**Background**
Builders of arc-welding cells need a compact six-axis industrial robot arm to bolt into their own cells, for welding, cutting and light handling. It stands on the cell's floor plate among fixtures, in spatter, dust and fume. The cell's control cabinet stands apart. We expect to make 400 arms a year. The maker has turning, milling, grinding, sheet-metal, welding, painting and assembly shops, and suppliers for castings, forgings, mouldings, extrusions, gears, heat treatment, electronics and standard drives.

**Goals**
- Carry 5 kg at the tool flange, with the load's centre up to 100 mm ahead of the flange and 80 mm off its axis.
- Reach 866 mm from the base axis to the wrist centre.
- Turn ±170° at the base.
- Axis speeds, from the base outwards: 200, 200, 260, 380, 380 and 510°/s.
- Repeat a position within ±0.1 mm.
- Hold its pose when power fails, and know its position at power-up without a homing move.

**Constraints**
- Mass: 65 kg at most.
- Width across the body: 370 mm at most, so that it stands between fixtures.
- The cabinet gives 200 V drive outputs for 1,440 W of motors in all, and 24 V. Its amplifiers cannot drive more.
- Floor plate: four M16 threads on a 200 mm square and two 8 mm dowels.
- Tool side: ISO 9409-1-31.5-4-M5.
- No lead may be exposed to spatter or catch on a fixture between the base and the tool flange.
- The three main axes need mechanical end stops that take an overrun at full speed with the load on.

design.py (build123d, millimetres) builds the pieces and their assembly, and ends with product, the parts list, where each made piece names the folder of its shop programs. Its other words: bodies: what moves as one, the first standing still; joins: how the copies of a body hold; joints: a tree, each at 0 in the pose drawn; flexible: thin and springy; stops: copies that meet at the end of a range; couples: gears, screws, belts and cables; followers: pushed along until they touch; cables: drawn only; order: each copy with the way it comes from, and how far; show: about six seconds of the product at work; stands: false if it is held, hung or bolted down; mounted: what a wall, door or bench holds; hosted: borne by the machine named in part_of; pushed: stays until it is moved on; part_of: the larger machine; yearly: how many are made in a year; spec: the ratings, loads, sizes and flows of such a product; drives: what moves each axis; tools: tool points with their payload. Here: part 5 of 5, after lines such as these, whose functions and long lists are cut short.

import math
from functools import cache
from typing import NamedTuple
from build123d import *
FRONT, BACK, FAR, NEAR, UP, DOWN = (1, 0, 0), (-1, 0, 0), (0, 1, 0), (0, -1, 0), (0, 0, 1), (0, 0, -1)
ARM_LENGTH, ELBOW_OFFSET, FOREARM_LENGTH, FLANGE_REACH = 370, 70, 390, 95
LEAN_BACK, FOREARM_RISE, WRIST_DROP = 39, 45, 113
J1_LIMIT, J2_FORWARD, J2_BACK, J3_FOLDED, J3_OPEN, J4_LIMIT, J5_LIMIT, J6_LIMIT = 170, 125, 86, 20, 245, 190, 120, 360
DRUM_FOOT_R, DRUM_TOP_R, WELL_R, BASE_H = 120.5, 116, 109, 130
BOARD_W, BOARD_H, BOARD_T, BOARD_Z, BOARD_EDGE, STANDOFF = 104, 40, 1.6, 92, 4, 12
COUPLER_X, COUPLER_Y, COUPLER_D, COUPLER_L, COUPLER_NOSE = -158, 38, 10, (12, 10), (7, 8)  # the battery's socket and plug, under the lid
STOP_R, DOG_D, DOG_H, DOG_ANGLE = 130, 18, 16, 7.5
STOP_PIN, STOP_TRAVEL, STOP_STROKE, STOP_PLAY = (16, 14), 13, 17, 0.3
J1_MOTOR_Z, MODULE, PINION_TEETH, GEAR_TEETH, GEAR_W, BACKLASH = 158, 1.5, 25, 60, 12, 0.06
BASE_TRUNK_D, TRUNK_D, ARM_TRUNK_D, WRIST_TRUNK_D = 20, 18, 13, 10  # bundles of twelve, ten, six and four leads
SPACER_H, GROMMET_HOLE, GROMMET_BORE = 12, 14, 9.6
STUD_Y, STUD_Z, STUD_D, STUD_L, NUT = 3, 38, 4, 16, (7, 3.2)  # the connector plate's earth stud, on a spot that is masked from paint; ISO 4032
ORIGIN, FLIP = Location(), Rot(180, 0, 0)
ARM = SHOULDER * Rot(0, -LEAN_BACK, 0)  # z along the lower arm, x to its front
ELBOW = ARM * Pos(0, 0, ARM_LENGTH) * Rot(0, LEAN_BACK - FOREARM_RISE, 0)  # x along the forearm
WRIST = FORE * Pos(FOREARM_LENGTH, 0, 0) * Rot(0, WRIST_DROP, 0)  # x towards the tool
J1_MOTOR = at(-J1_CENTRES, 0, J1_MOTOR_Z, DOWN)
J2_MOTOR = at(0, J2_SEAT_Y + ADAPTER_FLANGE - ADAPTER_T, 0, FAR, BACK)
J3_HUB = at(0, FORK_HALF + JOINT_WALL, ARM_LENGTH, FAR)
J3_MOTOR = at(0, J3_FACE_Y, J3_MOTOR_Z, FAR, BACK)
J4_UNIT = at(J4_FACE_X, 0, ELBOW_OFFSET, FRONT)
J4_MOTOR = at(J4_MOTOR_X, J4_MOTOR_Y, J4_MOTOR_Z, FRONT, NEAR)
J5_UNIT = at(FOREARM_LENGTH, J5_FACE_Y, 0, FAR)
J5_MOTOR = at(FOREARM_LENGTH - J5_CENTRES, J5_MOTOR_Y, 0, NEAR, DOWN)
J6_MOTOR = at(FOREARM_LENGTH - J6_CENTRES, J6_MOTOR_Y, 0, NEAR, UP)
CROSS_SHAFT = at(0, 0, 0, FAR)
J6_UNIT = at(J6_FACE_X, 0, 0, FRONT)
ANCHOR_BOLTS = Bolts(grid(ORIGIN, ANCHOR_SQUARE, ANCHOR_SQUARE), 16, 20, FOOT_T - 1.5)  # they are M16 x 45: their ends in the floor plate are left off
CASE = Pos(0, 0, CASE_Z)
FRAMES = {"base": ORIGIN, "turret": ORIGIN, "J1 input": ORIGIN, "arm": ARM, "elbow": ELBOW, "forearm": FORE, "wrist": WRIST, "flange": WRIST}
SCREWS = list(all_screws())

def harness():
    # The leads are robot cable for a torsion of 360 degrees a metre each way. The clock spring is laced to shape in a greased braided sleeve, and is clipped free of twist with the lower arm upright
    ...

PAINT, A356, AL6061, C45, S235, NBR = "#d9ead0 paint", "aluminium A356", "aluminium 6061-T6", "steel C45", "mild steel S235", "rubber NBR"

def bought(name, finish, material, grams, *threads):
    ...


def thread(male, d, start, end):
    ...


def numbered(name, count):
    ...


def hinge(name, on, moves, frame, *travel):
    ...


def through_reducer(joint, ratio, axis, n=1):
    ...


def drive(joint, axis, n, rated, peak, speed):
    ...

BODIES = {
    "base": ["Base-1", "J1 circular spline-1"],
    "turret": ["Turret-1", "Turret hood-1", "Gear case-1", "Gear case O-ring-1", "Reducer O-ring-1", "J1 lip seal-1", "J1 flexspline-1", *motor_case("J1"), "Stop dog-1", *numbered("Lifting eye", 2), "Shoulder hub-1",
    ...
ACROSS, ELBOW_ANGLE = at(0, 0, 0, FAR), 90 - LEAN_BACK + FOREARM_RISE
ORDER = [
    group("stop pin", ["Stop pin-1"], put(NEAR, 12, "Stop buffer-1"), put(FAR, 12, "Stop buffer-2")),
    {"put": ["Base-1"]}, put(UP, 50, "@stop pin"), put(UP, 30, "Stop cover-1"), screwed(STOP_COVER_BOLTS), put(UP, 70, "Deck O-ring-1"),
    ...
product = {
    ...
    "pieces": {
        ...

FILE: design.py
        **{f"{kind} socket gasket": bought(f"flange gasket for shell {shell}", "black rubber", NBR, 1) for kind, shell in (("Power", 28), ("Signal", 20))},

        "Earth lug": bought("right-angle ring terminal M4, 1.5 mm2", "zinc steel", "copper", 1),
        "Earth stud": {"bought": f"STUD M{STUD_D}x{STUD_L}"}, "Earth nut": {"bought": f"ISO4032 M{STUD_D}"},
        **{f"Toothed washer M{d}": bought(f"toothed washer DIN 6798 A M{d}", "zinc steel", "steel", grams) for d, grams in ((3, 0.05), (4, 0.1))},
        "Roof grommet": bought("rubber grommet for a 14 mm hole in a 12 mm wall", "black rubber", NBR, 2),
        **{name: bought(f"P-clip {d} mm", "white plastic", "PA6", 2)
           for name, d in (("Base harness clip", BASE_TRUNK_D), ("Harness clip", TRUNK_D), ("Arm harness clip", ARM_TRUNK_D), ("Wrist harness clip", WRIST_TRUNK_D), ("Battery socket clip", COUPLER_D))},
        "Clip spacer": bought("hexagon spacer M4 x 12, male and female", "brass", "brass", 4, thread(False, 4, (0, 0, 0), (0, 0, -9)), thread(True, 4, (0, 0, -SPACER_H), (0, 0, -SPACER_H - 6))),
        "Standoff": {"bought": f"STANDOFF M3x{STANDOFF}"}, "Anchor washer": bought("plain washer EN 14399-6 M16, 300 HV, yellow zinc", "brass", "steel", 15),
        **{f"Dowel {size}": {"bought": f"ISO2338 {size}"} for size in ("5x12", "4x20", "4x10", "3x8")},
        **{f"Set screw {size}": {"bought": f"ISO4026 {size}"} for size in ("M3x4", "M3x8", "M3x10", "M4x5", "M4x6", "M4x12")}, "Set screw M6x5": {"bought": "ISO4026 M6x5", "finish": PAINT},
        **{f"Screw M{s.bolts.d}x{s.bolts.length}": {"bought": f"ISO4762 M{s.bolts.d}x{s.bolts.length}", "finish": "blackened steel"} for s in SCREWS},
        f"Screw M16x{ANCHOR_BOLTS.length}": {**bought("socket head anchor screw M16, yellow zinc", "brass", "steel", 95, thread(True, 16, (0, 0, 0), (0, 0, -ANCHOR_BOLTS.length))), "hosted": True}},
    "bodies": {body: [*names, *(s.name for s in SCREWS if s.body == body)] for body, names in BODIES.items()},
    "joins": [[a, b, "press"] for a, b in (
        ("J1 lip seal-1", "Turret-1"), ("J2 lip seal-1", "J2 motor adapter-1"), ("Wrist lip seal-1", "Wrist body-1"), ("Neck plug-1", "Elbow housing-1"),
        ("Support bearing inner-1", "Trunnion-1"), ("Support bearing inner-2", "Trunnion-2"),
        ("Shaft bearing outer-1", "Wrist wave generator-2"), ("Shaft bearing inner-2", "Cross shaft-1"),
        ("Dowel 5x12-1", "Turret-1"), ("Dowel 5x12-2", "Turret-1"), ("Dowel 5x12-3", "Lower arm-1"), ("Dowel 4x20-1", "Roll sleeve-1"),
        ("Dowel 4x10-1", "Lower arm-1"), ("Dowel 3x8-1", "Tool flange-1"),
        *((name, "Connector plate-1") for name in (*numbered("Standoff", 4), "Earth stud-1")))]
    + [["Battery socket clip-1", "Battery socket-1", "clamp"], ["Circlip-1", "Wrist wave generator-2", "snap"], *([name, "Base-1", "snap"] for name in numbered("Roof grommet", 2))],
    "joints": [
        hinge("J1", "base", "turret", CASE, -J1_LIMIT, J1_LIMIT),
        hinge("J2", "turret", "arm", ARM * ACROSS, LEAN_BACK - J2_BACK, LEAN_BACK + J2_FORWARD),
        hinge("J3", "arm", "elbow", ELBOW * ACROSS, ELBOW_ANGLE - J3_OPEN, ELBOW_ANGLE - J3_FOLDED),  # against the lower arm; the controller counts it from the horizontal
        hinge("J4", "elbow", "forearm", ELBOW * J4_UNIT, -J4_LIMIT, J4_LIMIT),
        hinge("J5", "forearm", "wrist", WRIST * ACROSS, -J5_LIMIT - WRIST_DROP, J5_LIMIT - WRIST_DROP),
        hinge("J6", "wrist", "flange", WRIST * J6_UNIT, -J6_LIMIT, J6_LIMIT),
        *(hinge(name, on, name, FRAMES[on] * frame) for name, on, frame in (
            ("J1 input", "turret", CASE), ("J1 rotor", "turret", J1_MOTOR * FLIP), ("J2 input", "arm", J2_MOTOR), ("J3 input", "arm", J3_HUB), ("J3 rotor", "arm", J3_MOTOR),
            ("J4 input", "elbow", J4_UNIT), ("J4 rotor", "elbow", J4_MOTOR), ("J5 input", "forearm", J5_UNIT), ("J5 rotor", "forearm", J5_MOTOR * FLIP),
            ("J6 input", "wrist", J6_UNIT), ("cross shaft", "wrist", CROSS_SHAFT), ("J6 rotor", "forearm", J6_MOTOR * FLIP))),
        {"name": "stop pin", "type": "slide", "on": "base", "moves": "stop pin", "at": [-STOP_R, 0, BASE_H], "axis": FAR, "range": [-STOP_TRAVEL, STOP_TRAVEL]}],
    "stops": [{"joint": "stop pin", "at": s * STOP_TRAVEL, "between": [buffer, "Base-1"]} for s, buffer in zip((-1, 1), numbered("Stop buffer", 2))],
    "followers": [{"joint": "stop pin", "between": ["Stop pin-1", "Stop dog-1"], "pushed": True}],
    "couples": [
        through_reducer("J1", -51, "J1"), through_reducer("J2", -121, "J2"), through_reducer("J3", 121, "J3"),
        through_reducer("J4", 51, "Wrist", 1), through_reducer("J5", 51, "Wrist", 2), through_reducer("J6", 51, "J6"),
        {"follows": "J1 rotor", "drive": "J1 input", "ratio": -GEAR_TEETH / PINION_TEETH, "between": ["J1 pinion-1", "J1 gear-1"]},
        {"follows": "J3 rotor", "drive": "J3 input", "between": ["Elbow pulley-1", "Elbow pulley-2"], "belt": "J3 belt-1"},
        {"follows": "J4 rotor", "drive": "J4 input", "between": ["Small pulley-1", "Hollow pulley-1"], "belt": "J4 belt-1"},
        {"follows": "J5 rotor", "drive": "J5 input", "between": ["Small pulley-2", "Hollow pulley-2"], "belt": "J5 belt-1"},
        # bending J5 also rolls one mitre gear round the other, which the controller takes out with the J6 motor
        {"follows": "cross shaft", "drive": "J6 input", "ratio": -1, "between": ["Mitre gear-1", "Mitre gear-2"]},
        {"follows": "J6 rotor", "drive": "cross shaft", "between": ["Small pulley-3", "Small pulley-4"], "belt": "J6 belt-1"}],
    # The lower of the reducer's rating and the motor's torque through the gearing at 70 to 75%
    "drives": [drive("J1", "J1", 1, 99, 281, 200), drive("J2", "J2", 1, 172, 459, 200), drive("J3", "J3", 1, 57, 172, 260),
               drive("J4", "Wrist", 1, 14, 43, 380), drive("J5", "Wrist", 2, 14, 43, 380), {**drive("J6", "Wrist", 3, 7, 23, 510), "with": "J5"}],
    "tools": [{"on": "Tool flange-1", "at": list((WRIST * Pos(FLANGE_REACH, 0, 0)).position), "payload_kg": 5}],
    # The cabinet (three-phase 200 V, 1 kVA) holds the six servo amplifiers, the brake outputs and the stop circuit, which cuts both.
    # Motor rails, 200 V, through the power socket, rated and peak: J1 2.8 and 8.5 A, J2 4.2 and 13 A (1.25 mm2), J3 1.6 and 5 A, J4 to J6 0.9 and 2.7 A (0.5 mm2).
    # Brake rail, 24 V, 1.9 A in all, with an output for each axis. One orange lead a motor carries its three phases, its earth and its brake pair.
    # Each of these 36 cores has a pin of its own in the power socket, and the earths meet on the cabinet's earth bar. The signal socket's smaller shell takes no power plug.
    # Protective earth, 1.5 mm2: the 37th pin, a yellow lead, the connector plate's stud; from there, under a nut of its own, a second lead to the lug on the base.
    # Toothed washers bond the sockets' shells to the plate through their screws; each link that carries a motor is earthed through that motor's lead.
    # Encoder rail, 5 V, 0.6 A, six serial pairs and the battery's sense line: the signal socket, the grey lead, the encoder board, then one green lead an encoder.
    # Backup rail, 3.3 V, 0.3 mA: the battery pack alone, its plug, the socket under the lid, red and black leads, the board's diode and resistor, the green leads.
    # The pack is changed with only the lid off and the cabinet on; with the cabinet off, the rail lasts ten minutes without it.
    "cables": list(harness()),
    "order": ORDER,
    "show": [{"move": {"J1": -45, "J2": 72, "J3": -8, "J4": 0, "J5": -43, "J6": -180}, "seconds": 1.5},
             {"move": {"J1": 0, "J2": 55, "J3": 17, "J4": 0, "J5": -51, "J6": 0}, "seconds": 1, "steady": True},
             {"move": {"J1": 45, "J2": 72, "J3": -8, "J4": 0, "J5": -43, "J6": 180}, "seconds": 1, "steady": True},
             {"move": {"J1": 70, "J2": 40, "J3": -30, "J4": 120, "J5": -150, "J6": 200}, "seconds": 1.3},
             {"move": {"J1": 0, "J2": 0, "J3": 0, "J4": 0, "J5": 0, "J6": 0}, "seconds": 1.4}],
    "stands": False,
    "mounted": ["Base-1"],
    "part_of": "welding cell, on whose floor plate it is bolted",
    "spec": {"grams": 58000, "volts": 200, "watts": 1440, "mates": [["Tool flange-1", "PCD 31.5"], ["Base-1", "holes 200"]],
             "loads": [{"on": "Tool flange-1", "newtons": 49, "way": DOWN}, {"on": "Elbow cover-1", "newtons": 10, "way": DOWN}]},
}
